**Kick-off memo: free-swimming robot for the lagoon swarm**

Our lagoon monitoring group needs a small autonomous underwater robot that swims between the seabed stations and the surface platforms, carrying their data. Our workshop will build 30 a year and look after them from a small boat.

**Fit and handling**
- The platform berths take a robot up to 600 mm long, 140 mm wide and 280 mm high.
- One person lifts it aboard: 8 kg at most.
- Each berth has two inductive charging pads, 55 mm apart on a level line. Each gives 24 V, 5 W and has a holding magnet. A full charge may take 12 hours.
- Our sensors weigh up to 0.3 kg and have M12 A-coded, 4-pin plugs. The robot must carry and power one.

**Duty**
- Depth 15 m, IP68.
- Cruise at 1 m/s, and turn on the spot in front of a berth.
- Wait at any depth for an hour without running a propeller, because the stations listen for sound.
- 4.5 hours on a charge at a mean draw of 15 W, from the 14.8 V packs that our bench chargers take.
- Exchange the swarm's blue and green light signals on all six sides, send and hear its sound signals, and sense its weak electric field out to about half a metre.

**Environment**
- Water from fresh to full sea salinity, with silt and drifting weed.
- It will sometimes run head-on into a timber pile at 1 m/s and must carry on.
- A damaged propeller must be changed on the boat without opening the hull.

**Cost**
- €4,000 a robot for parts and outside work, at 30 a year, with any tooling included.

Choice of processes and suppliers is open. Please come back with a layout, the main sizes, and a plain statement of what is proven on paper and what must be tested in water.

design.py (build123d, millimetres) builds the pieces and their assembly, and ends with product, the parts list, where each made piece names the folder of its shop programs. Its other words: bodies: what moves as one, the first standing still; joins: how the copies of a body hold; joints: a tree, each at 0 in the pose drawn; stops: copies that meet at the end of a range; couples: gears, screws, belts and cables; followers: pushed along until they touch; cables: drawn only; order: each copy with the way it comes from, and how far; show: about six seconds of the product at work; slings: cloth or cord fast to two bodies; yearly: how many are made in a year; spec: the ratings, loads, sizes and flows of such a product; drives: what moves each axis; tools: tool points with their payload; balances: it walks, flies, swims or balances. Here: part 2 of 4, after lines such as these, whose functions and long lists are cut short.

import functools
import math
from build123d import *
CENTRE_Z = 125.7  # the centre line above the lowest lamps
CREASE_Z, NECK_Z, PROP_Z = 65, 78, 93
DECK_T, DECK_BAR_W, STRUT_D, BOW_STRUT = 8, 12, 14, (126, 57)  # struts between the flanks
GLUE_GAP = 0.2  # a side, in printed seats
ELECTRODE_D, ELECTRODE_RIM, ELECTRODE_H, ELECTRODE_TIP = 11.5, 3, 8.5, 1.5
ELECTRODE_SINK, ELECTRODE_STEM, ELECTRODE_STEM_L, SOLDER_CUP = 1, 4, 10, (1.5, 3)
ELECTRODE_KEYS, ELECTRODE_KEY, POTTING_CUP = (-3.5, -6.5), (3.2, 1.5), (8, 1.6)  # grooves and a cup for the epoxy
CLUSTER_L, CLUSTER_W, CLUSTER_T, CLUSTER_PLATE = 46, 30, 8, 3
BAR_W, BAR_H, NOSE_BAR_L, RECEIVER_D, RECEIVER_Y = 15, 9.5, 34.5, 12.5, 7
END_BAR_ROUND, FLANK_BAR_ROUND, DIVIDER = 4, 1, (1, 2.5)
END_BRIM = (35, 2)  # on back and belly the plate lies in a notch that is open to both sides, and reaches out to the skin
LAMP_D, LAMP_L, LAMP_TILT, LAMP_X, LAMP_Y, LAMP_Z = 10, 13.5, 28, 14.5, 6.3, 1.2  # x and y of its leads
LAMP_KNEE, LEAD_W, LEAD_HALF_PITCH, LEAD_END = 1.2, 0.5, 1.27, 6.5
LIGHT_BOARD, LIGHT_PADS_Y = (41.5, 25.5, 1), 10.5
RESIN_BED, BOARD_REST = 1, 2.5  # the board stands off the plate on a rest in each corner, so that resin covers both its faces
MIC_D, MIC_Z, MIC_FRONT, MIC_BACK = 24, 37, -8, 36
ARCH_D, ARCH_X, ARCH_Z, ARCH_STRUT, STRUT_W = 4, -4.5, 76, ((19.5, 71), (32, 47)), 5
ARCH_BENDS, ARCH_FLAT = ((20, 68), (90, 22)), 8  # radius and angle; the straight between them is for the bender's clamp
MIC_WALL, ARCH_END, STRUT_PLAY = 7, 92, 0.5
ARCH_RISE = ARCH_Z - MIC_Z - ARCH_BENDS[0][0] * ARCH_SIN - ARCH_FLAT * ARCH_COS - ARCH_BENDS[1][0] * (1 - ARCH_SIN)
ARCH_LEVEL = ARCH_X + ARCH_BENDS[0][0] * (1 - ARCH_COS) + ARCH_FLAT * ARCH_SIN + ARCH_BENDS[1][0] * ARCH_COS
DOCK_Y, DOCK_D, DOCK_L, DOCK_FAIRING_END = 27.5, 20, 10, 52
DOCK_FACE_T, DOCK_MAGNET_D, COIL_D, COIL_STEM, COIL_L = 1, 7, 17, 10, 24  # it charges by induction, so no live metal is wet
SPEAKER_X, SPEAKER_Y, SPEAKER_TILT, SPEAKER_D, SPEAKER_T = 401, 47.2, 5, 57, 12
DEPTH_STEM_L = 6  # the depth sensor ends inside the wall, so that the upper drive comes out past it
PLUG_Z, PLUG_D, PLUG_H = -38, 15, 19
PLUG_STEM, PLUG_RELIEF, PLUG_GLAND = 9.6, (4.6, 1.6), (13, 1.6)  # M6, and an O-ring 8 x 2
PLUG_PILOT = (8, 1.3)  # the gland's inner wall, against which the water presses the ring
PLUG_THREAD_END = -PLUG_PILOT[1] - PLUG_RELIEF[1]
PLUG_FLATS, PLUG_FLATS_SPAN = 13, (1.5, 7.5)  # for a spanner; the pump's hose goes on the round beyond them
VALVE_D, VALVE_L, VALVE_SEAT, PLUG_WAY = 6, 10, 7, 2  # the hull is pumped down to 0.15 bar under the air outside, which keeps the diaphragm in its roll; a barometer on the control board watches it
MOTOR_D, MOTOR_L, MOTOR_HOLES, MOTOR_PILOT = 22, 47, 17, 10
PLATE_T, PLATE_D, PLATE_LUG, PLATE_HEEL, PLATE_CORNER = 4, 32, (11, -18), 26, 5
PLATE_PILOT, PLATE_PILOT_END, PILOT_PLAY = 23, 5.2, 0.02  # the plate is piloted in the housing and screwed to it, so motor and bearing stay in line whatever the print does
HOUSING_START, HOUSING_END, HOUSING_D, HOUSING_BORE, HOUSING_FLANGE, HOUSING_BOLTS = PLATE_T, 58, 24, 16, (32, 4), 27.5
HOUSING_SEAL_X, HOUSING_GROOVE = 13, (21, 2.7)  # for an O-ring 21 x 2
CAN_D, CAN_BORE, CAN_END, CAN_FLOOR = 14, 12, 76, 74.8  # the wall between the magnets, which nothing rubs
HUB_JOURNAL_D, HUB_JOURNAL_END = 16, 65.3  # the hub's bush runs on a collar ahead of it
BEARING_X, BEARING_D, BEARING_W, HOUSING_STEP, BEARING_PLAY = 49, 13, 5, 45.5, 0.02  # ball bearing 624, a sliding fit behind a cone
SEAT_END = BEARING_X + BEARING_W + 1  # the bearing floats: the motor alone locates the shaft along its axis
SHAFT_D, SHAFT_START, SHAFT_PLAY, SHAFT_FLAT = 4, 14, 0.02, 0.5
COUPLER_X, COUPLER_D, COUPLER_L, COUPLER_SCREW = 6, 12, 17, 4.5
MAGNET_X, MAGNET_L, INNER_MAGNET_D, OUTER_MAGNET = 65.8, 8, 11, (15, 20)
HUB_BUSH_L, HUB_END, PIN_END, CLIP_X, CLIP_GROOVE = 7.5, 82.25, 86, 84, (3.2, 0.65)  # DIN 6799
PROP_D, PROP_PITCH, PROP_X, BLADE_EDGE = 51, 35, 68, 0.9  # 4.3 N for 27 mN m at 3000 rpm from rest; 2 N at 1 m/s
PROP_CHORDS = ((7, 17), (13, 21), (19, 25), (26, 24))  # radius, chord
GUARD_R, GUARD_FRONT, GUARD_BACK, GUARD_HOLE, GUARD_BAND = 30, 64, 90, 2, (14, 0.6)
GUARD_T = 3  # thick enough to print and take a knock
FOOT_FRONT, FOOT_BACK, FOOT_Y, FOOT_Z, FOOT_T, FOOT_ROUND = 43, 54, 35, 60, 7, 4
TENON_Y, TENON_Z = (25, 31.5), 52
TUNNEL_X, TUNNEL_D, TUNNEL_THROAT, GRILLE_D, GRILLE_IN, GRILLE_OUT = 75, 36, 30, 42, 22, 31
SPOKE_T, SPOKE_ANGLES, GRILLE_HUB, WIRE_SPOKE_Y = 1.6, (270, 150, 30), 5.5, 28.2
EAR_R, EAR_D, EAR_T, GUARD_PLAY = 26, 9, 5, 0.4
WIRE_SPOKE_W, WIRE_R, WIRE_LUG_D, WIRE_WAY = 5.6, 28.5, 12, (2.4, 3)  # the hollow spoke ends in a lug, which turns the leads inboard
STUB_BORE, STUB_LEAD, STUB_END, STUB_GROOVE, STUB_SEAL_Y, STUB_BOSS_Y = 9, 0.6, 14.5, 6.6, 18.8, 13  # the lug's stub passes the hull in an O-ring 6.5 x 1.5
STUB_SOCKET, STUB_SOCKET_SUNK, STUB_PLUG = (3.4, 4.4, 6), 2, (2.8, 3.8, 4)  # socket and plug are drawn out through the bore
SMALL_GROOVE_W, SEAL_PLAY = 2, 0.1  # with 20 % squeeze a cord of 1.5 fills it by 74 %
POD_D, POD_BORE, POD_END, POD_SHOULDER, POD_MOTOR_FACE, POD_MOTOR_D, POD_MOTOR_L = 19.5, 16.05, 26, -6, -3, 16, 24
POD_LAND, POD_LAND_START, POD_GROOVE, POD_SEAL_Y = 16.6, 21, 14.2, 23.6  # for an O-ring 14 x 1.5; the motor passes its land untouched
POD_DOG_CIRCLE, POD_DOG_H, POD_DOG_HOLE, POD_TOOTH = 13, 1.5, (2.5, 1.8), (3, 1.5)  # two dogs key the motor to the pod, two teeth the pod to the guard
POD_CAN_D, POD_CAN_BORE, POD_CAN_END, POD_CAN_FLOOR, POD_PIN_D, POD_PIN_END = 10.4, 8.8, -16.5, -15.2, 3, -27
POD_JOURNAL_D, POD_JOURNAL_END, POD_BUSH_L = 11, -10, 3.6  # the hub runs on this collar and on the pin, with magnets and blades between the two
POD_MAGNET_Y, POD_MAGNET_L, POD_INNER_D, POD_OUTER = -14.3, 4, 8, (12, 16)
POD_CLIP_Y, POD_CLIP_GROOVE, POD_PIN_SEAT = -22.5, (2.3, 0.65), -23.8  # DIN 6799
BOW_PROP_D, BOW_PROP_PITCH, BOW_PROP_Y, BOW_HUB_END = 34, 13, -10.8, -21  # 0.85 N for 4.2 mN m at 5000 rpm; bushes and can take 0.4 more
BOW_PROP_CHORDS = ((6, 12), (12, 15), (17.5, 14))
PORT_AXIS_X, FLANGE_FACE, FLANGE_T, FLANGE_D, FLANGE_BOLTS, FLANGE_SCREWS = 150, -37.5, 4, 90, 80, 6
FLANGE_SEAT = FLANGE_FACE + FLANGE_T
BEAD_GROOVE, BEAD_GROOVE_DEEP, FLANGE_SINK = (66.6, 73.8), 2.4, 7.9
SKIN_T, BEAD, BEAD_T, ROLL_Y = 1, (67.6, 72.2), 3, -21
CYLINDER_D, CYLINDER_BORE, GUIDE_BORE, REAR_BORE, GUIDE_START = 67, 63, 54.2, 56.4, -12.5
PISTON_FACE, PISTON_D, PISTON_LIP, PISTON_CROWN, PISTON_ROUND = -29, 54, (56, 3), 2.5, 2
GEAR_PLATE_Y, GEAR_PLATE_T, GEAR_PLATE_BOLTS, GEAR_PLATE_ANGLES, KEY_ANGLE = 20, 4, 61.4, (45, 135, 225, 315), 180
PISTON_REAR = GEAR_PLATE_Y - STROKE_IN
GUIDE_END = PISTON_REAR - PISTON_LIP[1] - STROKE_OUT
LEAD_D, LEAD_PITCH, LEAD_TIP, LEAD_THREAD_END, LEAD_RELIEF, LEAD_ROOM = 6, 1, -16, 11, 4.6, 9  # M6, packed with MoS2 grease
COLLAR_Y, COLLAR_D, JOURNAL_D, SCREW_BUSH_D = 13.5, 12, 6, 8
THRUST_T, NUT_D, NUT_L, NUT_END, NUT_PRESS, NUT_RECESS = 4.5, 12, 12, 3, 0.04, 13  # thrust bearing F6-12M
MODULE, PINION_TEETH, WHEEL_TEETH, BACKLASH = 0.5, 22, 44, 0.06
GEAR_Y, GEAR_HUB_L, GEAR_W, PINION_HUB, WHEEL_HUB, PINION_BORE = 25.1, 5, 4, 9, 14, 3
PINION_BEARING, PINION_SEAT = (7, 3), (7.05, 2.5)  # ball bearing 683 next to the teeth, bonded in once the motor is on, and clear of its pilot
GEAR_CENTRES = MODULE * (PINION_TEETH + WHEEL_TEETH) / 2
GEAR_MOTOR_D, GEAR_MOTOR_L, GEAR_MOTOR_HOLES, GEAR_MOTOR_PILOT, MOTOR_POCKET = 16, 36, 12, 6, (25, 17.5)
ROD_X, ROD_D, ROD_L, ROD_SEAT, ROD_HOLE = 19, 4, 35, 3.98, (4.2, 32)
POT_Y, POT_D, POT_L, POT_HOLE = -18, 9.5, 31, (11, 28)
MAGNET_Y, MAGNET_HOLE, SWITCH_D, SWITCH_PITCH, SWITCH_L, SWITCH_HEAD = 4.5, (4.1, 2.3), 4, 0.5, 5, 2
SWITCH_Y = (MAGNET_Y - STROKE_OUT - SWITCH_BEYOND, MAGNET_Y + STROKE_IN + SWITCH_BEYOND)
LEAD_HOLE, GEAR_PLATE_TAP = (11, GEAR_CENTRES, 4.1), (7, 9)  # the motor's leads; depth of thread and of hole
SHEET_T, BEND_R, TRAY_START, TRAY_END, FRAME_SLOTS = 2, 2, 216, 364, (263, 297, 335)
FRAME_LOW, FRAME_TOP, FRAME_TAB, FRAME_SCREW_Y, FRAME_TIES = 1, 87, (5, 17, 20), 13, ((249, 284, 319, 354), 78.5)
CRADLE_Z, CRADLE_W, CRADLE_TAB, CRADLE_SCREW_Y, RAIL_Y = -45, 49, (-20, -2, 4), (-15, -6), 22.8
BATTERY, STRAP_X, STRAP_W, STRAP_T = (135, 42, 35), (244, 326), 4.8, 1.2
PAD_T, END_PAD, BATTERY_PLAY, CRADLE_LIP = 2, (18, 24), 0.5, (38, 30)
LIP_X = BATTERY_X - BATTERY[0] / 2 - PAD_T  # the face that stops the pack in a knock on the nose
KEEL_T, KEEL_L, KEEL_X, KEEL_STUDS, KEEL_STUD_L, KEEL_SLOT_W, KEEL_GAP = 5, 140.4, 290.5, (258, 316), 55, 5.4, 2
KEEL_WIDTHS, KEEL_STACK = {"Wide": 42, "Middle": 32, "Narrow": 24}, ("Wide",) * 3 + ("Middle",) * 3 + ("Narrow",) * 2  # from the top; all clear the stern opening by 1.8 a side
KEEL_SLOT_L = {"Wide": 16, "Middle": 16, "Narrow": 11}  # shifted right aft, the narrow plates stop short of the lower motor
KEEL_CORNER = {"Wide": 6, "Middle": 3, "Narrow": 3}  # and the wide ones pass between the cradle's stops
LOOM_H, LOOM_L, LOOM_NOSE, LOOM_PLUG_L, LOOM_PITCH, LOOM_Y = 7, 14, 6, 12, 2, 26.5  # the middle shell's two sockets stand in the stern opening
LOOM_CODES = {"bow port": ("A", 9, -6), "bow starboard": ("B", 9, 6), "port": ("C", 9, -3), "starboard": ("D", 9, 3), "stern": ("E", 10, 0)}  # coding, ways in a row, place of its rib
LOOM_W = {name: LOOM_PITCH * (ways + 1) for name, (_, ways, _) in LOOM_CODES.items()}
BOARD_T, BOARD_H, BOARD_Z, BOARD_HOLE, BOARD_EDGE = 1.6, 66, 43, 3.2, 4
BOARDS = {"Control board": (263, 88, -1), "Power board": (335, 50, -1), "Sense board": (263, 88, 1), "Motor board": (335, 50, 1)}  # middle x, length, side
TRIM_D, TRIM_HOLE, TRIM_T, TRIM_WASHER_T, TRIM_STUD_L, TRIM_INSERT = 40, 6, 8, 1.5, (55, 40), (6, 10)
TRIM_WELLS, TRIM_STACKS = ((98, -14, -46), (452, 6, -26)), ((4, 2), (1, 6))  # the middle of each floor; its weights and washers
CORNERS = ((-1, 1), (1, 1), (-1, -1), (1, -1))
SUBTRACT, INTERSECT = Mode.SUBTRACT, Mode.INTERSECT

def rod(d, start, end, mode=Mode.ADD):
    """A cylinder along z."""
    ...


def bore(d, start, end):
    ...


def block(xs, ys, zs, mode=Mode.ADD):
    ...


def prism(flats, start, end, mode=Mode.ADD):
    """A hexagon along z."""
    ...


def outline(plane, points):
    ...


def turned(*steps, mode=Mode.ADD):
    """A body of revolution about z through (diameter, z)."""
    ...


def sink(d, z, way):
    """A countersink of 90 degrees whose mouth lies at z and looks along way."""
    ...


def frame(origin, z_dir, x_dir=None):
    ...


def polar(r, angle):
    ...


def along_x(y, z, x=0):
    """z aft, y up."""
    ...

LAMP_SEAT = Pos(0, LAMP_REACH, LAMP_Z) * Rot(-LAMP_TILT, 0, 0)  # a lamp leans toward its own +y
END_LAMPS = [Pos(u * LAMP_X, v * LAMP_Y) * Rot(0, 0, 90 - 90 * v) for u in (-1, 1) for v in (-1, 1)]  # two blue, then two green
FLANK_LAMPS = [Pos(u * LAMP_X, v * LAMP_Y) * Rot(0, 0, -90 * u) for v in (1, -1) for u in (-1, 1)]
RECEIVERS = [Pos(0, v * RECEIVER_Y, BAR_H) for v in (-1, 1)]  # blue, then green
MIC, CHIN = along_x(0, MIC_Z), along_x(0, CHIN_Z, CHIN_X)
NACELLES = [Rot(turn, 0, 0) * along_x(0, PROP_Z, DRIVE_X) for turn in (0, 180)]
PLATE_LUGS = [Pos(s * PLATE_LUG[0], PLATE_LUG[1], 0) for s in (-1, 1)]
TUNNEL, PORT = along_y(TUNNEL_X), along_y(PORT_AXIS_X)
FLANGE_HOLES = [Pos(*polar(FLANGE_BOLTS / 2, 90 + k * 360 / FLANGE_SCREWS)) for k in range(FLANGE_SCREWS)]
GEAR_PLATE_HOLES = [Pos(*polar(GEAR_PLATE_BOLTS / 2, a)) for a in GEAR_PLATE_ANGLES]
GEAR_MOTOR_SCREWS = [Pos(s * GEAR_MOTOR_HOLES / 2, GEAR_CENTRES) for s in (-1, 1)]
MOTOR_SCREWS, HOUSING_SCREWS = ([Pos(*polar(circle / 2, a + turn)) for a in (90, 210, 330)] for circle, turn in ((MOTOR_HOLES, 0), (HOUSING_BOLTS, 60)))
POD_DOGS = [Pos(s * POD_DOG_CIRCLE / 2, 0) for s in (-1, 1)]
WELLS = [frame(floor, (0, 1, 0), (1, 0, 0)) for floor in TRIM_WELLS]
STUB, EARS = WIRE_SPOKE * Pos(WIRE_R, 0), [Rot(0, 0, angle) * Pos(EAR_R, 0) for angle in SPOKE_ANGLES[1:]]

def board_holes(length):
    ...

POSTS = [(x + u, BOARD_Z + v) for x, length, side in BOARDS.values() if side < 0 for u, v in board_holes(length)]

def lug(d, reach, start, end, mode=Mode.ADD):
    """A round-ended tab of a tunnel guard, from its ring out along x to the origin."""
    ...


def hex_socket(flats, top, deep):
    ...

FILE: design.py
@functools.cache
def make_cap_screw(d, length):
    head, key = {2: (3.8, 1.5), 3: (5.5, 2.5), 4: (7, 3)}[d]
    with BuildPart() as screw:
        turned((0, -length), (d * 0.8, -length), (d, d * 0.1 - length), (d, 0), (head, 0), (head, d * 0.9), (head - d * 0.2, d), (0, d))
        hex_socket(key, d, d * 0.55)
    return screw.part


@functools.cache
def make_sunk_screw(d, length, head, slotted=False):
    with BuildPart() as screw:
        turned((0, -length), (d * 0.8, -length), (d, d * 0.1 - length), (d, (d - head) / 2), (head, 0), (0, 0))
        if slotted:
            block((-0.6, 0.6), (-head, head), (-1, 0), SUBTRACT)
        else:
            hex_socket(d * 0.62, 0, d * 0.44)
    return screw.part


@functools.cache
def make_set_screw(d, length):
    with BuildPart() as screw:
        turned((0, -length), (d * 0.76, -length), (d, d * 0.12 - length), (d, 0), (0, 0))
        hex_socket(d / 2, 0, 1.2)
    return screw.part


@functools.cache
def make_ring(inside, outside, start, end):
    """Inserts, washers, ring magnets and bearing rings."""
    with BuildPart() as ring:
        rod(outside, start, end)
        bore(inside, start, end)
    return ring.part


@functools.cache
def make_pin(d, length):
    with BuildPart() as pin:
        rod(d, 0, length)
        chamfer(pin.edges().filter_by(GeomType.CIRCLE), min(d, length) / 10)
    return pin.part


def make_lock_nut():
    with BuildPart() as nut:
        prism(8, 0, 4.7)
        turned((0, 0), (8, 0), (9.6, 0.6), (9.6, 4.1), (8, 4.7), (0, 4.7), mode=INTERSECT)
        turned((0, 4.7), (7.5, 4.7), (7.5, 5.6), (6.4, 6.2), (0, 6.2))
        bore(5, 0, 6.2)
    return nut.part


def make_flange_nut():
    with BuildPart() as nut:
        prism(8, 0, 5)
        turned((0, 0), (11.8, 0), (11.8, 1), (8, 1.8), (0, 1.8))
        bore(5, 0, 5)
    return nut.part


@functools.cache
def make_o_ring(inside, cord):
    with BuildPart() as ring:
        Torus((inside + cord) / 2, cord / 2)
    return ring.part


@functools.cache
def make_flanged_bush(inside, outside, length, flange, thick):
    with BuildPart() as bush:
        rod(outside, thick - length, 0)
        rod(flange, 0, thick)
        bore(inside + 0.06, thick - length, thick)
    return bush.part


def make_clip(groove, outside):
    with BuildPart() as clip:
        rod(outside, 0, 0.6)
        bore(groove, 0, 0.6)
        block((0, outside), (-0.42 * groove, 0.42 * groove), (0, 0.6), SUBTRACT)
    return clip.part


def make_stud(length, way=1):
    with BuildPart() as stud:
        turned((0, 0), (5, 0), (5, way * (length - 0.6)), (3.8, way * length), (0, way * length))
    return stud.part


def make_standoff(length, stud=0):
    with BuildPart() as standoff:
        prism(5.5, 0, length)
        bore(3, 1.5 if stud else 0, length)
        if stud:
            rod(3, -stud, 0)
    return standoff.part


# ---------------------------------------------------------------- propellers

def blades(count, chords, pitch, hand, thick, across, z):
    """Twisted blades of constant pitch, trimmed to the propeller's diameter."""
    with BuildPart() as blade:
        for r, chord in chords:
            twist, half = hand * math.degrees(math.atan(pitch / (2 * math.pi * r))), thick * (1 - 0.3 * r / chords[-1][0]) / 2
            with BuildSketch(Plane.YZ.offset(r).rotated((twist, 0, 0))):
                with BuildLine():
                    for s in (1, -1):  # two arcs between blunt edges
                        ThreePointArc((s * chord / 2, s * BLADE_EDGE / 2), (0, s * half), (-s * chord / 2, s * BLADE_EDGE / 2))
                        Line((s * chord / 2, -BLADE_EDGE / 2), (s * chord / 2, BLADE_EDGE / 2))
                make_face()
        loft()
        add(make_ring(across, 2 * across, -20, 20), mode=SUBTRACT)
    with Locations((0, 0, z)):
        with PolarLocations(0, count):
            add(blade.part)


@functools.cache
def make_stern_propeller(hand):
    """Magnet ring and bushes are bonded in on a mandrel, which lines them up."""
    front, pocket_end = HOUSING_END + 0.8, MAGNET_X + MAGNET_L
    with BuildPart() as propeller:
        with BuildSketch(Plane.XZ):
            with BuildLine():
                Polyline((6, HUB_END), (0, HUB_END), (0, front), (HOUSING_D / 2, front), (HOUSING_D / 2, pocket_end))
                TangentArc((HOUSING_D / 2, pocket_end), (6, HUB_END), tangent=(0, 1))
            make_face()
        revolve(axis=Axis.Z)
        blades(3, PROP_CHORDS, PROP_PITCH, hand, 3, PROP_D, PROP_X)
        bore(OUTER_MAGNET[1] + 2 * GLUE_GAP, HOUSING_END, pocket_end)
        bore(OUTER_MAGNET[0], pocket_end, CAN_END + 0.6)
        bore(5.8, CAN_END, HUB_END)
    return propeller.part


def make_bow_propeller():
    """Built up on a mandrel like the stern's."""
    front = POD_SHOULDER - 0.7
    with BuildPart() as propeller:
        with BuildSketch(Plane.XZ):
            with BuildLine():
                Polyline((4, BOW_HUB_END), (0, BOW_HUB_END), (0, front), (POD_D / 2, front), (POD_D / 2, POD_MAGNET_Y))
                TangentArc((POD_D / 2, POD_MAGNET_Y), (4, BOW_HUB_END), tangent=(0, -1))
            make_face()
        revolve(axis=Axis.Z)
        blades(3, BOW_PROP_CHORDS, BOW_PROP_PITCH, 1, 2.2, BOW_PROP_D, BOW_PROP_Y)
        bore(POD_OUTER[1] + 2 * GLUE_GAP, POD_MAGNET_Y, POD_SHOULDER)
        bore(POD_OUTER[0], POD_CAN_END - 0.6, POD_MAGNET_Y)
        bore(4.8, BOW_HUB_END, POD_CAN_END)
    return propeller.part


def make_propeller_guard():
    """A horseshoe round the propeller, on two legs that sweep forward to the flanks."""
    foot, crease = FOOT_Z - PROP_Z, CREASE_Z - PROP_Z
    with BuildPart() as guard:
        with BuildSketch(Plane.XY.offset(FOOT_FRONT)):
            for r, y, mode in ((GUARD_R, FOOT_Y, Mode.ADD), (GUARD_R - GUARD_T, FOOT_Y - FOOT_T, SUBTRACT)):
                with BuildLine():
                    start = polar(r, 8)
                    ThreePointArc(start, (0, r), (-start[0], start[1]))
                    Polyline(start, (y, crease + 1), (y, foot), (-y, foot), (-y, crease + 1), (-start[0], start[1]))
                make_face(mode=mode)
        extrude(amount=GUARD_BACK - FOOT_FRONT)
        with BuildSketch(Plane.XY.offset(FOOT_FRONT)):  # a band along the crown
            Circle(GUARD_R + GUARD_BAND[1])
            Circle(GUARD_R - 1, mode=SUBTRACT)
            Rectangle(GUARD_BAND[0], 2 * GUARD_R, align=(Align.CENTER, Align.MIN), mode=INTERSECT)
        extrude(amount=GUARD_BACK - FOOT_FRONT)
        side = [(foot, FOOT_FRONT), (crease + 1.5, FOOT_FRONT), (-3, GUARD_FRONT - 1.5), (3, GUARD_FRONT), (GUARD_R + 1, GUARD_FRONT),
                (GUARD_R + 1, GUARD_BACK - 4), (-3, GUARD_BACK), (crease + 1.5, FOOT_BACK), (foot, FOOT_BACK)]
        with BuildSketch(Plane.YZ):
            Polygon(*side[::-1], align=None)
            fillet(vertices().sort_by_distance((crease, FOOT_BACK, 0))[0], FOOT_ROUND)
        extrude(amount=40, both=True, mode=INTERSECT)
        with Locations(Pos(0, -1, GUARD_BACK - 2.5) * Rot(0, 90, 0)):
            bore(GUARD_HOLE, -40, 40)
        with Locations(Pos(0, 0, GUARD_BACK - 7) * Rot(-90, 0, 0)):
            bore(GUARD_HOLE, 0, 40)
        for s in (-1, 1):
            block((s * TENON_Y[0], s * TENON_Y[1]), (TENON_Z - PROP_Z, crease), (FOOT_FRONT, FOOT_BACK))
    return guard.part


# ---------------------------------------------------------------- stern drive

def make_drive_housing():
    """Stainless: it is the hub's journal, and leads the motor's heat to the water."""
    flange_end, seal, seat = HOUSING_START + HOUSING_FLANGE[1], (HOUSING_SEAL_X, HOUSING_SEAL_X + HOUSING_GROOVE[1]), BEARING_D + BEARING_PLAY
    register = PLATE_PILOT_END + 0.5
    with BuildPart() as housing:
        turned((0, HOUSING_START), (HOUSING_FLANGE[0], HOUSING_START), (HOUSING_FLANGE[0], flange_end), (HOUSING_D, flange_end), (HOUSING_D, HOUSING_END - 0.5), (HOUSING_D - 1, HOUSING_END),
               (HUB_JOURNAL_D, HOUSING_END), (HUB_JOURNAL_D, HUB_JOURNAL_END - 0.4), (HUB_JOURNAL_D - 0.8, HUB_JOURNAL_END), (CAN_D, HUB_JOURNAL_END), (CAN_D, CAN_END - 0.3), (CAN_D - 0.6, CAN_END),
               (SHAFT_D, CAN_END), (SHAFT_D, PIN_END - 0.3), (SHAFT_D - 0.6, PIN_END), (0, PIN_END))
        add(make_ring(HOUSING_GROOVE[0], HOUSING_D, *seal), mode=SUBTRACT)
        add(make_ring(CLIP_GROOVE[0], SHAFT_D, CLIP_X, CLIP_X + CLIP_GROOVE[1]), mode=SUBTRACT)
        turned((0, HOUSING_START), (PLATE_PILOT + 0.6, HOUSING_START), (PLATE_PILOT, HOUSING_START + 0.3), (PLATE_PILOT, register), (HOUSING_BORE + 1, register), (HOUSING_BORE, register + 0.5),
               (HOUSING_BORE, HOUSING_STEP), (seat, BEARING_X - 1), (seat, SEAT_END), (CAN_BORE, SEAT_END), (CAN_BORE, CAN_FLOOR), (0, CAN_FLOOR), mode=SUBTRACT)
        with Locations(*HOUSING_SCREWS):
            bore(2, HOUSING_START, flange_end)
    return housing.part


def make_motor_plate():
    with BuildPart() as plate:
        with BuildSketch():
            Circle(PLATE_D / 2)
            Rectangle(PLATE_D, PLATE_HEEL, align=(Align.CENTER, Align.MAX))
            fillet(vertices().group_by(Axis.Y)[0], PLATE_CORNER)
        extrude(amount=PLATE_T)
        rod(PLATE_PILOT - PILOT_PLAY, PLATE_T, PLATE_PILOT_END)
        bore(MOTOR_PILOT + PILOT_PLAY, 0, PLATE_PILOT_END)
        sink(MOTOR_PILOT + 0.6, 0, -1)
        with Locations(*MOTOR_SCREWS):
            bore(2.2, 0, PLATE_PILOT_END)
            sink(4, PLATE_PILOT_END, 1)
        with Locations(*HOUSING_SCREWS):
            bore(2.4, 0, PLATE_T)
        with Locations(*PLATE_LUGS):
            bore(3.6, 0, PLATE_T)
    return plate.part


def make_motor(d, length, pilot, shaft, screws, thread):
    """A motor's can: its face on z = 0, its shaft toward +z."""
    with BuildPart() as motor:
        turned((0, -length), (d - 1, -length), (d, 0.5 - length), (d, 0), (pilot, 0), (pilot, 1), (0, 1))
        bore(shaft + 0.1, -8, 1)
        bore(shaft + 2.1, -8, -4.95)
        for place in screws:
            with Locations(place):
                bore(thread, -3.5, 0)
    return motor.part


def make_motor_shaft(d, length, flat):
    with BuildPart() as shaft:
        rod(d - SHAFT_PLAY, -7.95, length)
        rod(d + 2, -7.95, -5)
        block((d / 2 - SHAFT_FLAT, d), (-d, d), (length - flat, length), SUBTRACT)
    return shaft.part


def make_coupler():
    with BuildPart() as coupler:
        rod(COUPLER_D, 0, COUPLER_L)
        bore(SHAFT_D, 0, COUPLER_L)
        chamfer(coupler.edges().filter_by(GeomType.CIRCLE), 0.4)
        for z in (COUPLER_SCREW, COUPLER_L - COUPLER_SCREW):
            with Locations(Pos(0, 0, z) * Rot(0, 90, 0)):
                bore(3, 0, COUPLER_D)
    return coupler.part


def make_rotor_shaft():
    with BuildPart() as shaft:
        rod(SHAFT_D - SHAFT_PLAY, SHAFT_START, MAGNET_X + MAGNET_L)
        chamfer(shaft.edges().filter_by(GeomType.CIRCLE), 0.3)
    return shaft.part


def journal_bush(journal, play, outside, length):
    with BuildPart() as bush:
        rod(outside, 0, length)
        bore(journal + play, 0, length)
    return bush.part


def make_hub_bush():
    return journal_bush(HUB_JOURNAL_D, 0.15, OUTER_MAGNET[1], HUB_BUSH_L)


# ---------------------------------------------------------------- bow thruster

def spokes(start, end):
    for angle in SPOKE_ANGLES:
        with Locations(Rot(0, 0, angle)):
            block((0, GRILLE_D / 2 - 1), (-SPOKE_T / 2, SPOKE_T / 2), (start, end))


def make_tunnel_guard():
    """The port guard; once it is unscrewed, the propeller comes off to port and the thruster stays in."""
    with BuildPart() as guard:
        turned((GRILLE_D, -GRILLE_OUT), (GRILLE_D, -GRILLE_IN), (TUNNEL_THROAT + 2, -GRILLE_IN), (TUNNEL_THROAT, -GRILLE_IN - 1.5),
               (TUNNEL_THROAT + 2.5, -GRILLE_IN - 5), (GRILLE_D - 3, -GRILLE_OUT))
        spokes(-GRILLE_OUT, -GRILLE_IN - 2)
        with Locations(*EARS):
            lug(EAR_D, EAR_R, -GRILLE_IN - EAR_T, -GRILLE_IN)
            bore(3.6, -GRILLE_OUT, -GRILLE_IN)
        turned((0, -GRILLE_OUT), (2.5, -GRILLE_OUT), (GRILLE_HUB, -GRILLE_OUT + 3.5), (GRILLE_HUB, POD_PIN_SEAT), (0, POD_PIN_SEAT))
        bore(POD_PIN_D + 0.3, POD_PIN_END - 0.6, POD_PIN_SEAT)
        sink(POD_PIN_D + 1.3, POD_PIN_SEAT, 1)
    return guard.part


def sealed_spigot(bore_d, groove_d, tip, seal, root):
    """The outline of a spigot with an O-ring's groove, from its tip to its root."""
    d, front, back = bore_d - SEAL_PLAY, seal - SMALL_GROOVE_W / 2, seal + SMALL_GROOVE_W / 2
    return (0, tip), (d - 1, tip), (d, tip + 0.7), (d, front), (groove_d, front), (groove_d, back), (d, back), (d, root)


def make_pod_guard():
    """The starboard guard, which carries and closes the pod; the leads are potted in its spoke and stub, and end in a socket there."""
    spigot, (along_spoke, down_stub) = POD_MOTOR_FACE + POD_MOTOR_L + 0.3, WIRE_WAY
    with BuildPart() as stub:
        turned(*sealed_spigot(STUB_BORE, STUB_GROOVE, STUB_END, STUB_SEAL_Y, GRILLE_IN), (0, GRILLE_IN))
    with BuildPart() as guard:
        turned((GRILLE_D, GRILLE_OUT), (GRILLE_D, GRILLE_IN), (TUNNEL_D, GRILLE_IN), (TUNNEL_D, GRILLE_IN + 4), (GRILLE_D - 3, GRILLE_OUT))
        turned(*sealed_spigot(POD_LAND, POD_GROOVE, spigot, POD_SEAL_Y, POD_END), (POD_D, POD_END), (POD_D, GRILLE_OUT - 2), (POD_D - 5, GRILLE_OUT), (0, GRILLE_OUT))
        spokes(POD_END, GRILLE_OUT)
        with Locations(*EARS):
            lug(EAR_D, EAR_R, GRILLE_IN, GRILLE_IN + EAR_T)
            bore(3.6, GRILLE_IN, GRILLE_OUT)
        with Locations(STUB):
            lug(WIRE_LUG_D, WIRE_R, GRILLE_IN, GRILLE_OUT)
            block((-WIRE_R, 0), (-WIRE_SPOKE_W / 2, WIRE_SPOKE_W / 2), (POD_END, GRILLE_OUT))
            add(stub.part)
            bore(down_stub, STUB_END, GRILLE_OUT)
            block(*((-size / 2 - GLUE_GAP, size / 2 + GLUE_GAP) for size in STUB_SOCKET[:2]), (STUB_END, STUB_END + STUB_SOCKET_SUNK), SUBTRACT)
            with Locations(Pos(0, 0, WIRE_SPOKE_Y) * Rot(0, 90, 0)):
                bore(along_spoke, -WIRE_R, 0)
        for s in (-1, 1):
            block((s * POD_LAND / 2, s * POD_D), (-POD_TOOTH[0] / 2 - GLUE_GAP, POD_TOOTH[0] / 2 + GLUE_GAP), (POD_END, POD_END + POD_TOOTH[1] + 0.4), SUBTRACT)
        bore(10.5, spigot, GRILLE_OUT - 1.6)
    return guard.part


def turned_pod():
    rim, mouth = POD_END + POD_TOOTH[1], POD_LAND + 0.8
    with BuildPart() as pod:
        turned((0, POD_PIN_END), (POD_PIN_D - 1, POD_PIN_END), (POD_PIN_D, POD_PIN_END + 0.5), (POD_PIN_D, POD_CAN_END), (POD_CAN_D - 0.6, POD_CAN_END), (POD_CAN_D, POD_CAN_END + 0.3),
               (POD_CAN_D, POD_JOURNAL_END), (POD_JOURNAL_D, POD_JOURNAL_END + 0.3), (POD_JOURNAL_D, POD_SHOULDER), (POD_D, POD_SHOULDER), (POD_D, rim), (0, rim))
        turned((0, rim), (mouth, rim), (mouth, POD_END), (POD_LAND, POD_END - 1), (POD_LAND, POD_LAND_START), (POD_BORE, POD_LAND_START - 0.5), (POD_BORE, POD_MOTOR_FACE),
               (POD_CAN_BORE, POD_MOTOR_FACE), (POD_CAN_BORE, POD_CAN_FLOOR), (0, POD_CAN_FLOOR), mode=SUBTRACT)
        add(make_ring(POD_CLIP_GROOVE[0], POD_PIN_D, POD_CLIP_Y - POD_CLIP_GROOVE[1], POD_CLIP_Y), mode=SUBTRACT)
    return pod.part


def make_pod():
    """Stainless like the stern's housings: it is both journals of the hub, and cools the motor, which slides in."""
    blank = turned_pod()
    with BuildPart() as pod:
        add(blank)
        for s in (-1, 1):
            block((-POD_D, POD_D), (s * POD_TOOTH[0] / 2, s * POD_D), (POD_END, POD_END + POD_TOOTH[1]), SUBTRACT)
        with Locations(*POD_DOGS):
            bore(POD_DOG_HOLE[0], POD_MOTOR_FACE - POD_DOG_HOLE[1], POD_MOTOR_FACE)
    return pod.part


def make_bow_hub_bush():
    return journal_bush(POD_JOURNAL_D, 0.1, POD_OUTER[1], POD_BUSH_L)


def make_stub_connector(size):
    with BuildPart() as body:
        Box(*size, align=(Align.CENTER, Align.CENTER, Align.MAX))
    return body.part


def make_pod_magnet():
    with BuildPart() as magnet:
        rod(POD_INNER_D, 0, POD_MAGNET_L)
        with BuildSketch():
            Circle(1.02)
            with Locations((1.52, 0)):
                Rectangle(2, 4, mode=SUBTRACT)
        extrude(amount=POD_MAGNET_L, mode=SUBTRACT)
    return magnet.part


# ---------------------------------------------------------------- buoyancy unit

def make_port_flange():
    with BuildPart() as flange:
        rod(FLANGE_D, FLANGE_FACE, FLANGE_SEAT)
        chamfer(flange.edges().sort_by(Axis.Z)[0], 0.4)
        bore(CYLINDER_BORE, FLANGE_FACE, FLANGE_SEAT)
        bore(BEAD_GROOVE[0], FLANGE_SEAT - SKIN_T, FLANGE_SEAT)
        add(make_ring(*BEAD_GROOVE, FLANGE_SEAT - BEAD_GROOVE_DEEP, FLANGE_SEAT), mode=SUBTRACT)
        with Locations(*FLANGE_HOLES):
            bore(4.5, FLANGE_FACE, FLANGE_SEAT)
            sink(FLANGE_SINK, FLANGE_FACE, -1)
    return flange.part


def diaphragm_face(inset):
    """From the axis over the piston's crown and round the roll: the dry face, or the wet one a skin's thickness away."""
    piston, cylinder, corner = PISTON_D / 2, CYLINDER_BORE / 2, PISTON_FACE + PISTON_ROUND
    Line((0, PISTON_FACE - inset), (piston - PISTON_ROUND, PISTON_FACE - inset))
    RadiusArc((piston - PISTON_ROUND, PISTON_FACE - inset), (piston + inset, corner), -PISTON_ROUND - inset)
    Line((piston + inset, corner), (piston + inset, ROLL_Y))
    ThreePointArc((piston + inset, ROLL_Y), ((piston + cylinder) / 2, ROLL_Y + (cylinder - piston) / 2 - inset), (cylinder - inset, ROLL_Y))


def make_diaphragm():
    """A rolling diaphragm: its bead, squeezed by a fifth, is the port's gasket, and a collar centres it in the flange."""
    wall, inner, rim, back = CYLINDER_BORE / 2, BEAD[0] / 2, BEAD[1] / 2, FLANGE_SEAT + (BEAD_T - BEAD_GROOVE_DEEP) / 2
    with BuildPart() as diaphragm:
        with BuildSketch(Plane.XZ):
            with BuildLine():
                diaphragm_face(0)
                diaphragm_face(SKIN_T)
                Line((0, PISTON_FACE), (0, PISTON_FACE - SKIN_T))
                Polyline((wall, ROLL_Y), (wall, FLANGE_SEAT), (inner, FLANGE_SEAT), (inner, back), (rim, back), (rim, back - BEAD_T), (inner, back - BEAD_T), (inner, FLANGE_SEAT - SKIN_T),
                         (wall, FLANGE_SEAT - SKIN_T), (wall, FLANGE_FACE), (wall - SKIN_T, FLANGE_FACE), (wall - SKIN_T, ROLL_Y))
            make_face()
        revolve(axis=Axis.Z)
    return diaphragm.part


def make_cylinder():
    with BuildPart() as cylinder:
        turned((CYLINDER_BORE, FLANGE_SEAT), (CYLINDER_D, FLANGE_SEAT), (CYLINDER_D, GEAR_PLATE_Y), (REAR_BORE + 0.6, GEAR_PLATE_Y), (REAR_BORE, GEAR_PLATE_Y - 0.3), (REAR_BORE, GUIDE_END),
               (GUIDE_BORE, GUIDE_END), (GUIDE_BORE, GUIDE_START), (CYLINDER_BORE, GUIDE_START))
        with Locations(*GEAR_PLATE_HOLES):
            bore(2.5, GEAR_PLATE_Y - GEAR_PLATE_TAP[0], GEAR_PLATE_Y)
            bore(2.05, GEAR_PLATE_Y - GEAR_PLATE_TAP[1], GEAR_PLATE_Y)
        for y in SWITCH_Y:
            with Locations(Pos(0, 0, y) * Rot(0, 90, 0)):
                bore(SWITCH_D, 0, CYLINDER_D)
    return cylinder.part


def make_piston():
    lip, floor = PISTON_REAR - PISTON_LIP[1], PISTON_FACE + PISTON_CROWN
    with BuildPart() as piston:
        rod(PISTON_D, PISTON_FACE, lip)
        fillet(piston.edges().sort_by(Axis.Z)[0], PISTON_ROUND)
        rod(PISTON_LIP[0], lip, PISTON_REAR)
        bore(NUT_RECESS, NUT_END, PISTON_REAR)
        bore(NUT_D, NUT_END - NUT_L, NUT_END)
        bore(LEAD_ROOM, floor, NUT_END)
        with BuildSketch(Plane.XY.offset(floor)):
            with Locations((0, GEAR_CENTRES)):
                SlotOverall(*MOTOR_POCKET)
        extrude(amount=PISTON_REAR - floor, mode=SUBTRACT)
        with Locations((-ROD_X, 0), (ROD_X, 0)):
            bore(ROD_HOLE[0], PISTON_REAR - ROD_HOLE[1], PISTON_REAR)
        with Locations((0, POT_Y)):
            bore(POT_HOLE[0], PISTON_REAR - POT_HOLE[1], PISTON_REAR)
        with Locations(Pos(0, 0, MAGNET_Y) * Rot(0, 90, 0)):
            bore(MAGNET_HOLE[0], PISTON_D / 2 - MAGNET_HOLE[1], PISTON_D)
    return piston.part


def make_gear_plate():
    back = GEAR_PLATE_Y + GEAR_PLATE_T
    with BuildPart() as plate:
        rod(CYLINDER_D, GEAR_PLATE_Y, back)
        holes = [(0, 0, SCREW_BUSH_D), (0, GEAR_CENTRES, GEAR_MOTOR_PILOT + 0.05), (0, POT_Y, POT_D + 0.1), (-ROD_X, 0, ROD_SEAT), (ROD_X, 0, ROD_SEAT), LEAD_HOLE, (*polar(GEAR_PLATE_BOLTS / 2, KEY_ANGLE), 3)]
        for x, y, d in holes:
            with Locations((x, y)):
                bore(d, GEAR_PLATE_Y, back)
        with Locations((0, GEAR_CENTRES)):
            bore(PINION_SEAT[0], back - PINION_SEAT[1], back)
        with Locations(*GEAR_MOTOR_SCREWS):
            bore(2.2, GEAR_PLATE_Y, back)
            sink(4, back, 1)
        with Locations(*GEAR_PLATE_HOLES):
            bore(2.7, GEAR_PLATE_Y, back)
            sink(4.9, back, 1)
    return plate.part


def make_lead_screw():
    end, collar_end, journal = GEAR_Y + GEAR_HUB_L + GEAR_W, GEAR_PLATE_Y - THRUST_T, JOURNAL_D - SHAFT_PLAY
    with BuildPart() as screw:
        turned((0, LEAD_TIP), (LEAD_RELIEF, LEAD_TIP), (LEAD_D, LEAD_TIP + 0.7), (LEAD_D, LEAD_THREAD_END), (LEAD_RELIEF, LEAD_THREAD_END), (LEAD_RELIEF, COLLAR_Y), (COLLAR_D, COLLAR_Y),
               (COLLAR_D, collar_end), (journal, collar_end), (journal, end - 0.4), (journal - 0.8, end), (0, end))
        block((JOURNAL_D / 2 - SHAFT_FLAT, JOURNAL_D), (-JOURNAL_D, JOURNAL_D), (GEAR_Y + GEAR_W, end), SUBTRACT)
    return screw.part


def make_lead_nut():
    with BuildPart() as nut:
        rod(NUT_D + NUT_PRESS, 0, NUT_L)
        chamfer(nut.edges().filter_by(GeomType.CIRCLE), 0.4)
        bore(LEAD_D, 0, NUT_L)
    return nut.part


def make_gear(teeth, hub, hole, screw):
    """An involute spur gear of 20 degrees on a hub with a set screw."""
    pitch = MODULE * teeth / 2
    base, root, tip = pitch * math.cos(math.radians(20)), pitch - 1.25 * MODULE, pitch + MODULE

    def half_tooth(r):
        angle = math.acos(min(base / r, 1))
        return math.degrees((math.pi * MODULE / 2 - BACKLASH) / (2 * pitch) + math.tan(math.radians(20)) - math.radians(20) - math.tan(angle) + angle)

    radii = (root, pitch - 0.3 * MODULE, tip)
    with BuildPart() as gear:
        rod(hub, GEAR_W, GEAR_W + GEAR_HUB_L)
        with BuildSketch():
            with BuildLine():
                for k in range(teeth):
                    rise, fall = ([polar(r, k * 360 / teeth + s * half_tooth(r)) for r in radii] for s in (-1, 1))
                    ThreePointArc(*rise)
                    Line(rise[2], fall[2])
                    ThreePointArc(*fall)
                    Line(fall[0], polar(root, (k + 1) * 360 / teeth - half_tooth(root)))
            make_face()
        extrude(amount=GEAR_W)
        bore(hole, 0, GEAR_HUB_L + GEAR_W)
        with Locations(Pos(0, 0, GEAR_W + GEAR_HUB_L / 2) * Rot(0, 90, 0)):
            bore(screw, 0, hub)
    return gear.part


def make_pinion():
    return make_gear(PINION_TEETH, PINION_HUB, PINION_BORE, 2.5)


def make_wheel():
    return make_gear(WHEEL_TEETH, WHEEL_HUB, JOURNAL_D, 3)


def make_limit_switch():
    with BuildPart() as switch:
        rod(SWITCH_D, -SWITCH_L, 0)
        prism(5.5, 0, SWITCH_HEAD)
    return switch.part

def make_potentiometer():
    back = GEAR_PLATE_Y + GEAR_PLATE_T
    with BuildPart() as pot:
        rod(POT_D, back - POT_L, back)
        rod(POT_D + 2, back, back + 1.5)
        bore(3.1, back - POT_L, back - 1)
    return pot.part


# ---------------------------------------------------------------- fittings

def make_electrode():
    """Its lead is soldered on at the bench; then it is potted in from outside."""
    with BuildPart() as electrode:
        turned((0, -ELECTRODE_STEM_L), (ELECTRODE_STEM - 1, -ELECTRODE_STEM_L), (ELECTRODE_STEM, 0.5 - ELECTRODE_STEM_L), (ELECTRODE_STEM, 0), (ELECTRODE_D, 0), (ELECTRODE_D, ELECTRODE_RIM),
               (ELECTRODE_TIP, ELECTRODE_H), (0, ELECTRODE_H))
        for z in ELECTRODE_KEYS:
            add(make_ring(ELECTRODE_KEY[0], ELECTRODE_STEM, z, z + ELECTRODE_KEY[1]), mode=SUBTRACT)
        bore(SOLDER_CUP[0], -ELECTRODE_STEM_L, SOLDER_CUP[1] - ELECTRODE_STEM_L)
    return electrode.part


def make_light_holder(lamps, bar, bar_round, divided=False, brim=False):
    """A plate with four slanted lamp seats and a bar for the two receivers; the board is potted all round in its back."""
    with BuildPart() as holder:
        block((-CLUSTER_L / 2, CLUSTER_L / 2), (-CLUSTER_W / 2, CLUSTER_W / 2), (-CLUSTER_T, 0))
        if brim:
            block((-CLUSTER_L / 2, CLUSTER_L / 2), (-END_BRIM[0] / 2, END_BRIM[0] / 2), (-END_BRIM[1], 0))
        with BuildSketch(Plane.YZ):
            with Locations((0, BAR_H / 2)):
                Rectangle(bar, BAR_H)
            fillet(vertices().group_by(Axis.Y)[-1], bar_round)
        extrude(amount=BAR_W / 2, both=True)
        if divided:  # a rib between the blue lamps and the green
            block((1 - CLUSTER_L / 2, CLUSTER_L / 2 - 1), (-DIVIDER[0] / 2, DIVIDER[0] / 2), (0, DIVIDER[1]))
        with Locations(*(lamp * LAMP_SEAT for lamp in lamps)):
            rod(LAMP_D + 1.4, -3.8, 0)
            bore(LAMP_D + 1.6, 0, 6)
        with Locations(*lamps):
            bore(4.6, -CLUSTER_PLATE, 4)
        with Locations(*RECEIVERS):
            bore(8.3, -4, 0)
            bore(4.2, -BAR_H - CLUSTER_PLATE, 0)
        half_l, half_w = (size / 2 + GLUE_GAP for size in LIGHT_BOARD[:2])
        block((-half_l, half_l), (-half_w, half_w), (-CLUSTER_T - 1, -CLUSTER_PLATE), SUBTRACT)
        for u, v in CORNERS:
            block((u * (half_l - BOARD_REST), u * half_l), (v * (half_w - BOARD_REST), v * half_w), (-CLUSTER_PLATE - RESIN_BED, -CLUSTER_PLATE))
        block((-5.5, 5.5), (LIGHT_PADS_Y - 1.2, LIGHT_PADS_Y + 1.2), (-CLUSTER_PLATE, 0.6 - CLUSTER_PLATE), SUBTRACT)  # room for the lead's solder joints
    return holder.part


def make_nose_holder():
    return make_light_holder(END_LAMPS, NOSE_BAR_L, END_BAR_ROUND)


def make_end_holder():
    return make_light_holder(END_LAMPS, END_BRIM[0], END_BAR_ROUND, brim=True)


def make_flank_holder():
    return make_light_holder(FLANK_LAMPS, CLUSTER_W, FLANK_BAR_ROUND, divided=True)


def leads(top, above):
    with Locations((-LEAD_HALF_PITCH, 0), (LEAD_HALF_PITCH, 0)):
        block((-LEAD_W / 2, LEAD_W / 2), (-LEAD_W / 2, LEAD_W / 2), (-LEAD_END - above, top))


def make_lamp():
    """Its leads are bent square to the board."""
    with BuildPart() as dome:
        with BuildSketch(Plane.XZ):
            with BuildLine():
                Polyline((0, LAMP_L), (0, 0), (LAMP_D / 2 + 0.5, 0), (LAMP_D / 2 + 0.5, 2), (LAMP_D / 2, 2), (LAMP_D / 2, LAMP_L - LAMP_D / 2))
                TangentArc((LAMP_D / 2, LAMP_L - LAMP_D / 2), (0, LAMP_L), tangent=(0, 1))
            make_face()
        revolve(axis=Axis.Z)
    with BuildPart() as lamp:
        with Locations(LAMP_SEAT):
            add(dome.part)
        leads(LAMP_Z + 1.5, 0)
    return lamp.part


def make_receiver():
    with BuildPart() as receiver:
        rod(RECEIVER_D, 0, 3.2)
        fillet(receiver.edges().sort_by(Axis.Z)[-1], 2.4)
        rod(8, -3.8, 0)
        leads(0, BAR_H)
    return receiver.part


def make_nose_arch(d=ARCH_D):
    """A wire that fends off the dock and bears the robot's weight as a handle."""
    with BuildPart() as arch:
        with BuildLine() as path:
            last = Line((ARCH_X, 0, MIC_Z), (ARCH_X, 0, MIC_Z + ARCH_RISE))
            for (radius, angle), straight in zip(ARCH_BENDS, (ARCH_FLAT, ARCH_END - ARCH_LEVEL)):
                centre = Axis(last @ 1 + (last % 1).rotate(Axis.Y, 90) * radius, (0, 1, 0))
                last = ThreePointArc(*(Vertex(last @ 1).rotate(centre, angle * k / 2).center() for k in range(3)))
                last = Line(last @ 1, last @ 1 + last % 1 * straight)
        with BuildSketch(Plane.XY.offset(MIC_Z)):
            with Locations((ARCH_X, 0)):
                Circle(d / 2)
        sweep(path=path.wire())
    return arch.part


def make_microphone_housing():
    """A closed tube for the capsule, with a socket for the arch and a strut that backs it up."""
    seat, saddle = (make_nose_arch(ARCH_D + 2 * gap) for gap in (GLUE_GAP, STRUT_PLAY))
    with BuildPart() as housing:
        top, foot = (Vector(x, 0, z) for x, z in ARCH_STRUT)
        with Locations(frame(top, foot - top, (0, 1, 0))):
            block((-ARCH_D / 2, ARCH_D / 2), (-STRUT_W / 2, STRUT_W / 2), (0, (foot - top).length))
        add(saddle, mode=SUBTRACT)
        with Locations(MIC):
            rod(MIC_D, MIC_FRONT, MIC_BACK)
            bore(18.4, MIC_FRONT + MIC_WALL, MIC_BACK)
        add(seat, mode=SUBTRACT)
    return housing.part


def make_contact_sleeve():
    with BuildPart() as sleeve:
        rod(DOCK_D, 0, DOCK_L)
        chamfer(sleeve.edges().sort_by(Axis.Z)[0], 0.5)
        bore(DOCK_MAGNET_D + 0.1, 0, DOCK_FACE_T)
        bore(COIL_D + 0.1, DOCK_FACE_T, DOCK_L)
    return sleeve.part


def make_charging_coil():
    """Coil, rectifier and regulator, potted round the magnet that holds it to the dock."""
    with BuildPart() as coil:
        rod(DOCK_MAGNET_D, 0, DOCK_FACE_T)
        rod(COIL_D, DOCK_FACE_T, DOCK_L)
        rod(COIL_STEM, DOCK_L, COIL_L)
        chamfer(coil.edges().sort_by(Axis.Z)[-1], 0.5)
    return coil.part


def make_vacuum_plug():
    neck, pilot, step = PLUG_RELIEF[0] / 2, PLUG_PILOT[0] / 2, -PLUG_PILOT[1]
    with BuildPart() as plug:
        with BuildSketch(Plane.XZ):
            with BuildLine():
                Polyline((0, PLUG_H), (0, -PLUG_STEM), (neck, -PLUG_STEM), (3, 0.7 - PLUG_STEM), (3, PLUG_THREAD_END), (neck, PLUG_THREAD_END), (neck, step),
                         (pilot - 0.3, step), (pilot, step + 0.3), (pilot, 0), (PLUG_D / 2, 0), (PLUG_D / 2, PLUG_H - PLUG_D / 2))
                TangentArc((PLUG_D / 2, PLUG_H - PLUG_D / 2), (0, PLUG_H), tangent=(0, 1))
            make_face()
        revolve(axis=Axis.Z)
        bore(VALVE_D + 0.1, VALVE_SEAT, PLUG_H)
        bore(PLUG_WAY, -PLUG_STEM, VALVE_SEAT)
        for s in (-1, 1):
            block((s * PLUG_FLATS / 2, s * PLUG_D), (-PLUG_D, PLUG_D), PLUG_FLATS_SPAN, SUBTRACT)
    return plug.part


def make_valve():
    with BuildPart() as valve:
        rod(VALVE_D, 0, VALVE_L)
        bore(VALVE_D - 2, VALVE_L - 1, VALVE_L)
    return valve.part


def make_loudspeaker():
    r = SPEAKER_D / 2
    with BuildPart() as speaker:
        with BuildSketch(Plane.XZ):
            with BuildLine():
                Polyline((0, 0.6), (0, -SPEAKER_T), (r, -SPEAKER_T), (r, 0.4), (r - 0.6, 1), (r - 3, 1), (r - 3.5, -1), (15, -3))
                TangentArc((0, 0.6), (15, -3), tangent=(1, 0))
            make_face()
        revolve(axis=Axis.Z)
    return speaker.part


def make_chin_socket():
    """M12 x 1, A-coded; the plug comes from -z."""
    with BuildPart() as body:
        turned((12, -6), (21, -6), (21, -3.5), (24, -3.5), (24, 0), (16, 0), (16, 12), (0, 12), (0, 3), (12, 3))
    return body.part


def make_chin_plug():
    with BuildPart() as plug:
        turned((0, 2), (12, 2), (12, -6), (23, -6), (24, -6.5), (24, -15), (21, -15), (21, -16.5), (23, -16.5), (22.5, -22), (19, -43), (21, -44),
               (21.5, -62), (18.5, -65), (9, -65), (8, -60), (0, -60))
        with PolarLocations(13.2, 6):  # grips on the gland nut
            bore(6.4, -56, -42)
        with PolarLocations(12.2, 24):  # the coupling ring's knurl
            bore(1.2, -14, -7)
        with PolarLocations(9.9, 6, 30):  # long flats on the body
            block((0, 3), (-6, 6), (-42, -20), SUBTRACT)
    return plug.part


def make_status_lamp():
    with BuildPart() as lamp:
        rod(8, -5, 3.8)
        fillet(lamp.edges().sort_by(Axis.Z)[-1], 2.6)
    return lamp.part


def make_depth_sensor():
    with BuildPart() as sensor:
        turned((0, -DEPTH_STEM_L), (8, -DEPTH_STEM_L), (8, 0), (12, 0), (12, 1.6), (11.2, 2), (6, 2), (6, -2), (0, -2))
    return sensor.part


def make_brick(size, corner):
    with BuildPart() as brick:
        Box(*size, align=(Align.CENTER, Align.CENTER, Align.MIN))
        fillet(brick.edges().filter_by(Axis.X), corner)
    return brick.part


# ---------------------------------------------------------------- frame, keel and boards

def bend_section(plane, centre, start):
    """A quarter ring: the section of a bend of the sheet."""
    with BuildSketch(plane) as bend:
        with Locations(centre):
            Circle(BEND_R + SHEET_T)
            Circle(BEND_R, mode=SUBTRACT)
            Rectangle(10, 10, rotation=start, align=Align.MIN, mode=INTERSECT)
    return bend.sketch


def make_board_frame():
    web_end, flat = TRAY_END - BEND_R, SHEET_T / 2 + BEND_R
    low, high, reach = FRAME_TAB
    with BuildPart() as sheet:
        with BuildSketch(Plane.XZ):
            Polygon((TRAY_START, FRAME_LOW), (web_end, FRAME_LOW), (web_end, FRAME_TOP), (TRAY_START + 3, FRAME_TOP), (TRAY_START, FRAME_TOP - 3), align=None)
            with Locations(*POSTS):
                Circle(1.7, mode=SUBTRACT)
            with Locations(*((x, 7) for x in FRAME_SLOTS)):  # for the ribbons between the boards
                SlotOverall(20, 5, mode=SUBTRACT)
            with Locations(*((x, FRAME_TIES[1]) for x in FRAME_TIES[0])):  # to lace the looms to
                Circle(1.7, mode=SUBTRACT)
            for x, length, side in BOARDS.values():
                with Locations((x, BOARD_Z)):
                    RectangleRounded(length - 24, BOARD_H - 24, 5, mode=SUBTRACT)
        extrude(amount=SHEET_T / 2, both=True)
        extrude(bend_section(Plane.XY.offset(low), (web_end, flat), -90), high - low)
        with BuildSketch(Plane.YZ.offset(TRAY_END)):
            Polygon((flat, low), (flat + 4, low), (flat + 4, -DECK_T / 2), (reach, -DECK_T / 2), (reach, high), (flat, high), align=None)
            with Locations((FRAME_SCREW_Y, 0)):
                Circle(1.8, mode=SUBTRACT)
        extrude(amount=SHEET_T)
    return sheet.part


def make_cradle():
    floor_start, floor_end, flat = LIP_X + BEND_R, TRAY_END - BEND_R, CRADLE_Z + SHEET_T + BEND_R
    left, right, top = CRADLE_TAB
    with BuildPart() as sheet:
        with BuildSketch(Plane.XY.offset(CRADLE_Z)):
            with Locations(((floor_start + floor_end) / 2, 0)):
                Rectangle(floor_end - floor_start, CRADLE_W)
            with Locations(*((x, s * CRADLE_W / 2) for x in STRAP_X for s in (-1, 1))):
                Rectangle(STRAP_W + 1.2, CRADLE_W - BATTERY[1], mode=SUBTRACT)
            with Locations(*((x, 0) for x in KEEL_STUDS)):
                Circle(2.5, mode=SUBTRACT)
        extrude(amount=SHEET_T)
        extrude(bend_section(Plane.XZ, (floor_start, flat), 180), CRADLE_LIP[0] / 2, both=True)
        block((LIP_X - SHEET_T, LIP_X), (-CRADLE_LIP[0] / 2, CRADLE_LIP[0] / 2), (flat, flat + CRADLE_LIP[1]))
        extrude(bend_section(Plane.XZ.offset(-right), (floor_end, flat), -90), right - left)
        with BuildSketch(Plane.YZ.offset(TRAY_END)):
            Polygon((left, flat), (right, flat), (right, top), (left, top), align=None)
            with Locations(*((y, 0) for y in CRADLE_SCREW_Y)):
                Circle(1.8, mode=SUBTRACT)
        extrude(amount=SHEET_T)
    return sheet.part


def make_keel_plate(kind):
    """The slots let it be shifted aft to bring the nose up."""
    with BuildPart() as plate:
        with BuildSketch():
            RectangleRounded(KEEL_L, KEEL_WIDTHS[kind], KEEL_CORNER[kind])
            with Locations(*((x - KEEL_X, 0) for x in KEEL_STUDS)):
                SlotOverall(KEEL_SLOT_L[kind], KEEL_SLOT_W, mode=SUBTRACT)
        extrude(amount=KEEL_T)
    return plate.part


def make_trim_disc(thick):
    with BuildPart() as disc:
        rod(TRIM_D, 0, thick)
        bore(TRIM_HOLE, 0, thick)
    return disc.part


def make_pad(size):
    with BuildPart() as pad:
        with BuildSketch():
            RectangleRounded(*size, 3)
        extrude(amount=PAD_T)
    return pad.part


def make_loom_socket(name):
    """Each has its coding rib in another place, and takes none but its own plug."""
    half, top, rib = LOOM_W[name] / 2, LOOM_H / 2, LOOM_CODES[name][2]
    with BuildPart() as body:
        block((-half, half), (-top, top), (0, LOOM_L))
        block((1 - half, half - 1), (1 - top, top - 1), (LOOM_L - LOOM_NOSE, LOOM_L), SUBTRACT)
        block((rib - 0.5, rib + 0.5), (1 - top, 1.9 - top), (LOOM_L - LOOM_NOSE, LOOM_L))
        extrude(outline(Plane.YZ, [(top, LOOM_L - 3), (top + 0.6, LOOM_L - 3), (top, LOOM_L - 1)]), 2, both=True)  # the catch
    return body.part


def make_loom_plug(name):
    half, top, rib = LOOM_W[name] / 2, LOOM_H / 2, LOOM_CODES[name][2]
    hook, root = LOOM_L - 3.1, LOOM_L + LOOM_PLUG_L - 5
    with BuildPart() as body:
        block((-half, half), (-top, top), (LOOM_L, LOOM_L + LOOM_PLUG_L))
        block((1.1 - half, half - 1.1), (1.1 - top, top - 1.1), (LOOM_L - LOOM_NOSE, LOOM_L))
        block((rib - 0.7, rib + 0.7), (-top, 2.1 - top), (LOOM_L - LOOM_NOSE, LOOM_L), SUBTRACT)
        latch = [(top, root), (top + 0.8, root), (top + 0.8, hook), (top + 0.1, hook), (top + 0.1, hook - 0.8), (top + 1.6, hook - 2), (top + 1.6, root + 2), (top, root + 2)]
        extrude(outline(Plane.YZ, latch), 3, both=True)
    return body.part


def make_strap():
    high = BATTERY[2] + PAD_T + SHEET_T
    with BuildPart() as strap:
        with BuildSketch(Plane.YZ):
            with Locations((0, high / 2)):
                RectangleRounded(BATTERY[1] + 2 * STRAP_T, high + 2 * STRAP_T, STRAP_T)
                Rectangle(BATTERY[1], high, mode=SUBTRACT)
            with Locations((BATTERY[1] / 2 + 1.7, high - 10)):
                Rectangle(3.4, 7)
        extrude(amount=STRAP_W / 2, both=True)
    return strap.part


def make_board(name):
    length = BOARDS[name][1]
    with BuildPart() as board:
        with BuildSketch():
            RectangleRounded(length, BOARD_H, 2)
            with Locations(*board_holes(length)):
                Circle(BOARD_HOLE / 2, mode=SUBTRACT)
        extrude(amount=BOARD_T)
    return board.part


def make_light_board():
    with BuildPart() as board:
        with BuildSketch():
            RectangleRounded(*LIGHT_BOARD[:2], 1)
            with Locations(*END_LAMPS):  # a lamp may stand either way
                with PolarLocations(LEAD_HALF_PITCH, 4):
                    Circle(0.4, mode=SUBTRACT)
            with Locations(*((u * LEAD_HALF_PITCH, v * RECEIVER_Y) for u, v in CORNERS)):
                Circle(0.4, mode=SUBTRACT)
        extrude(amount=LIGHT_BOARD[2])
    return board.part


# ---------------------------------------------------------------- the robot

def at(z, turn=0):
    return Pos(0, 0, z) * Rot(0, 0, turn)


def radial(z, r):
    """On a hub at z, looking out along its x."""
    return Pos(r, 0, z) * Rot(0, 90, 0)


KEEL_TOP = CRADLE_Z - KEEL_GAP
KEEL_BOTTOM = KEEL_TOP - KEEL_T * len(KEEL_STACK)
KEEL_PLATES = {name: [Pos(KEEL_X, 0, KEEL_TOP - KEEL_T * (k + 1)) for k, layer in enumerate(KEEL_STACK) if layer == name] for name in KEEL_WIDTHS}
TRIM_WEIGHTS = [place * at(k * TRIM_T) for place, (weights, _) in zip(WELLS, TRIM_STACKS) for k in range(weights)]
TRIM_WASHERS = [place * at(weights * TRIM_T + k * TRIM_WASHER_T) for place, (weights, washers) in zip(WELLS, TRIM_STACKS) for k in range(washers)]
TRIM_NUTS = [place * at(weights * TRIM_T + washers * TRIM_WASHER_T) for place, (weights, washers) in zip(WELLS, TRIM_STACKS)]
END_PAD_Z = CRADLE_Z + SHEET_T + BEND_R + CRADLE_LIP[1] - END_PAD[1] / 2
END_PADS = [*(along_x(s * (CRADLE_LIP[0] - END_PAD[0]) / 2, END_PAD_Z, LIP_X) for s in (-1, 1)), along_x(sum(CRADLE_TAB[:2]) / 2, END_PAD_Z, TRAY_END - PAD_T)]
PINION = PORT * Pos(0, GEAR_CENTRES) * Rot(0, 0, 90 + 180 / PINION_TEETH)
WHEEL = PORT
PROP_TURN = (35, 95)

if __name__ == "__main__":
    def copies(part, *places):
        return [Pos(0, 0, CENTRE_Z) * place * part for place in places]

    def one(part, place=Location()):
        return copies(part, place)[0]

    def both(part, place=Location()):
        return copies(part, *(nacelle * place for nacelle in NACELLES))

    def on_each(places, *within):
        return [place * inner for place in places for inner in within]
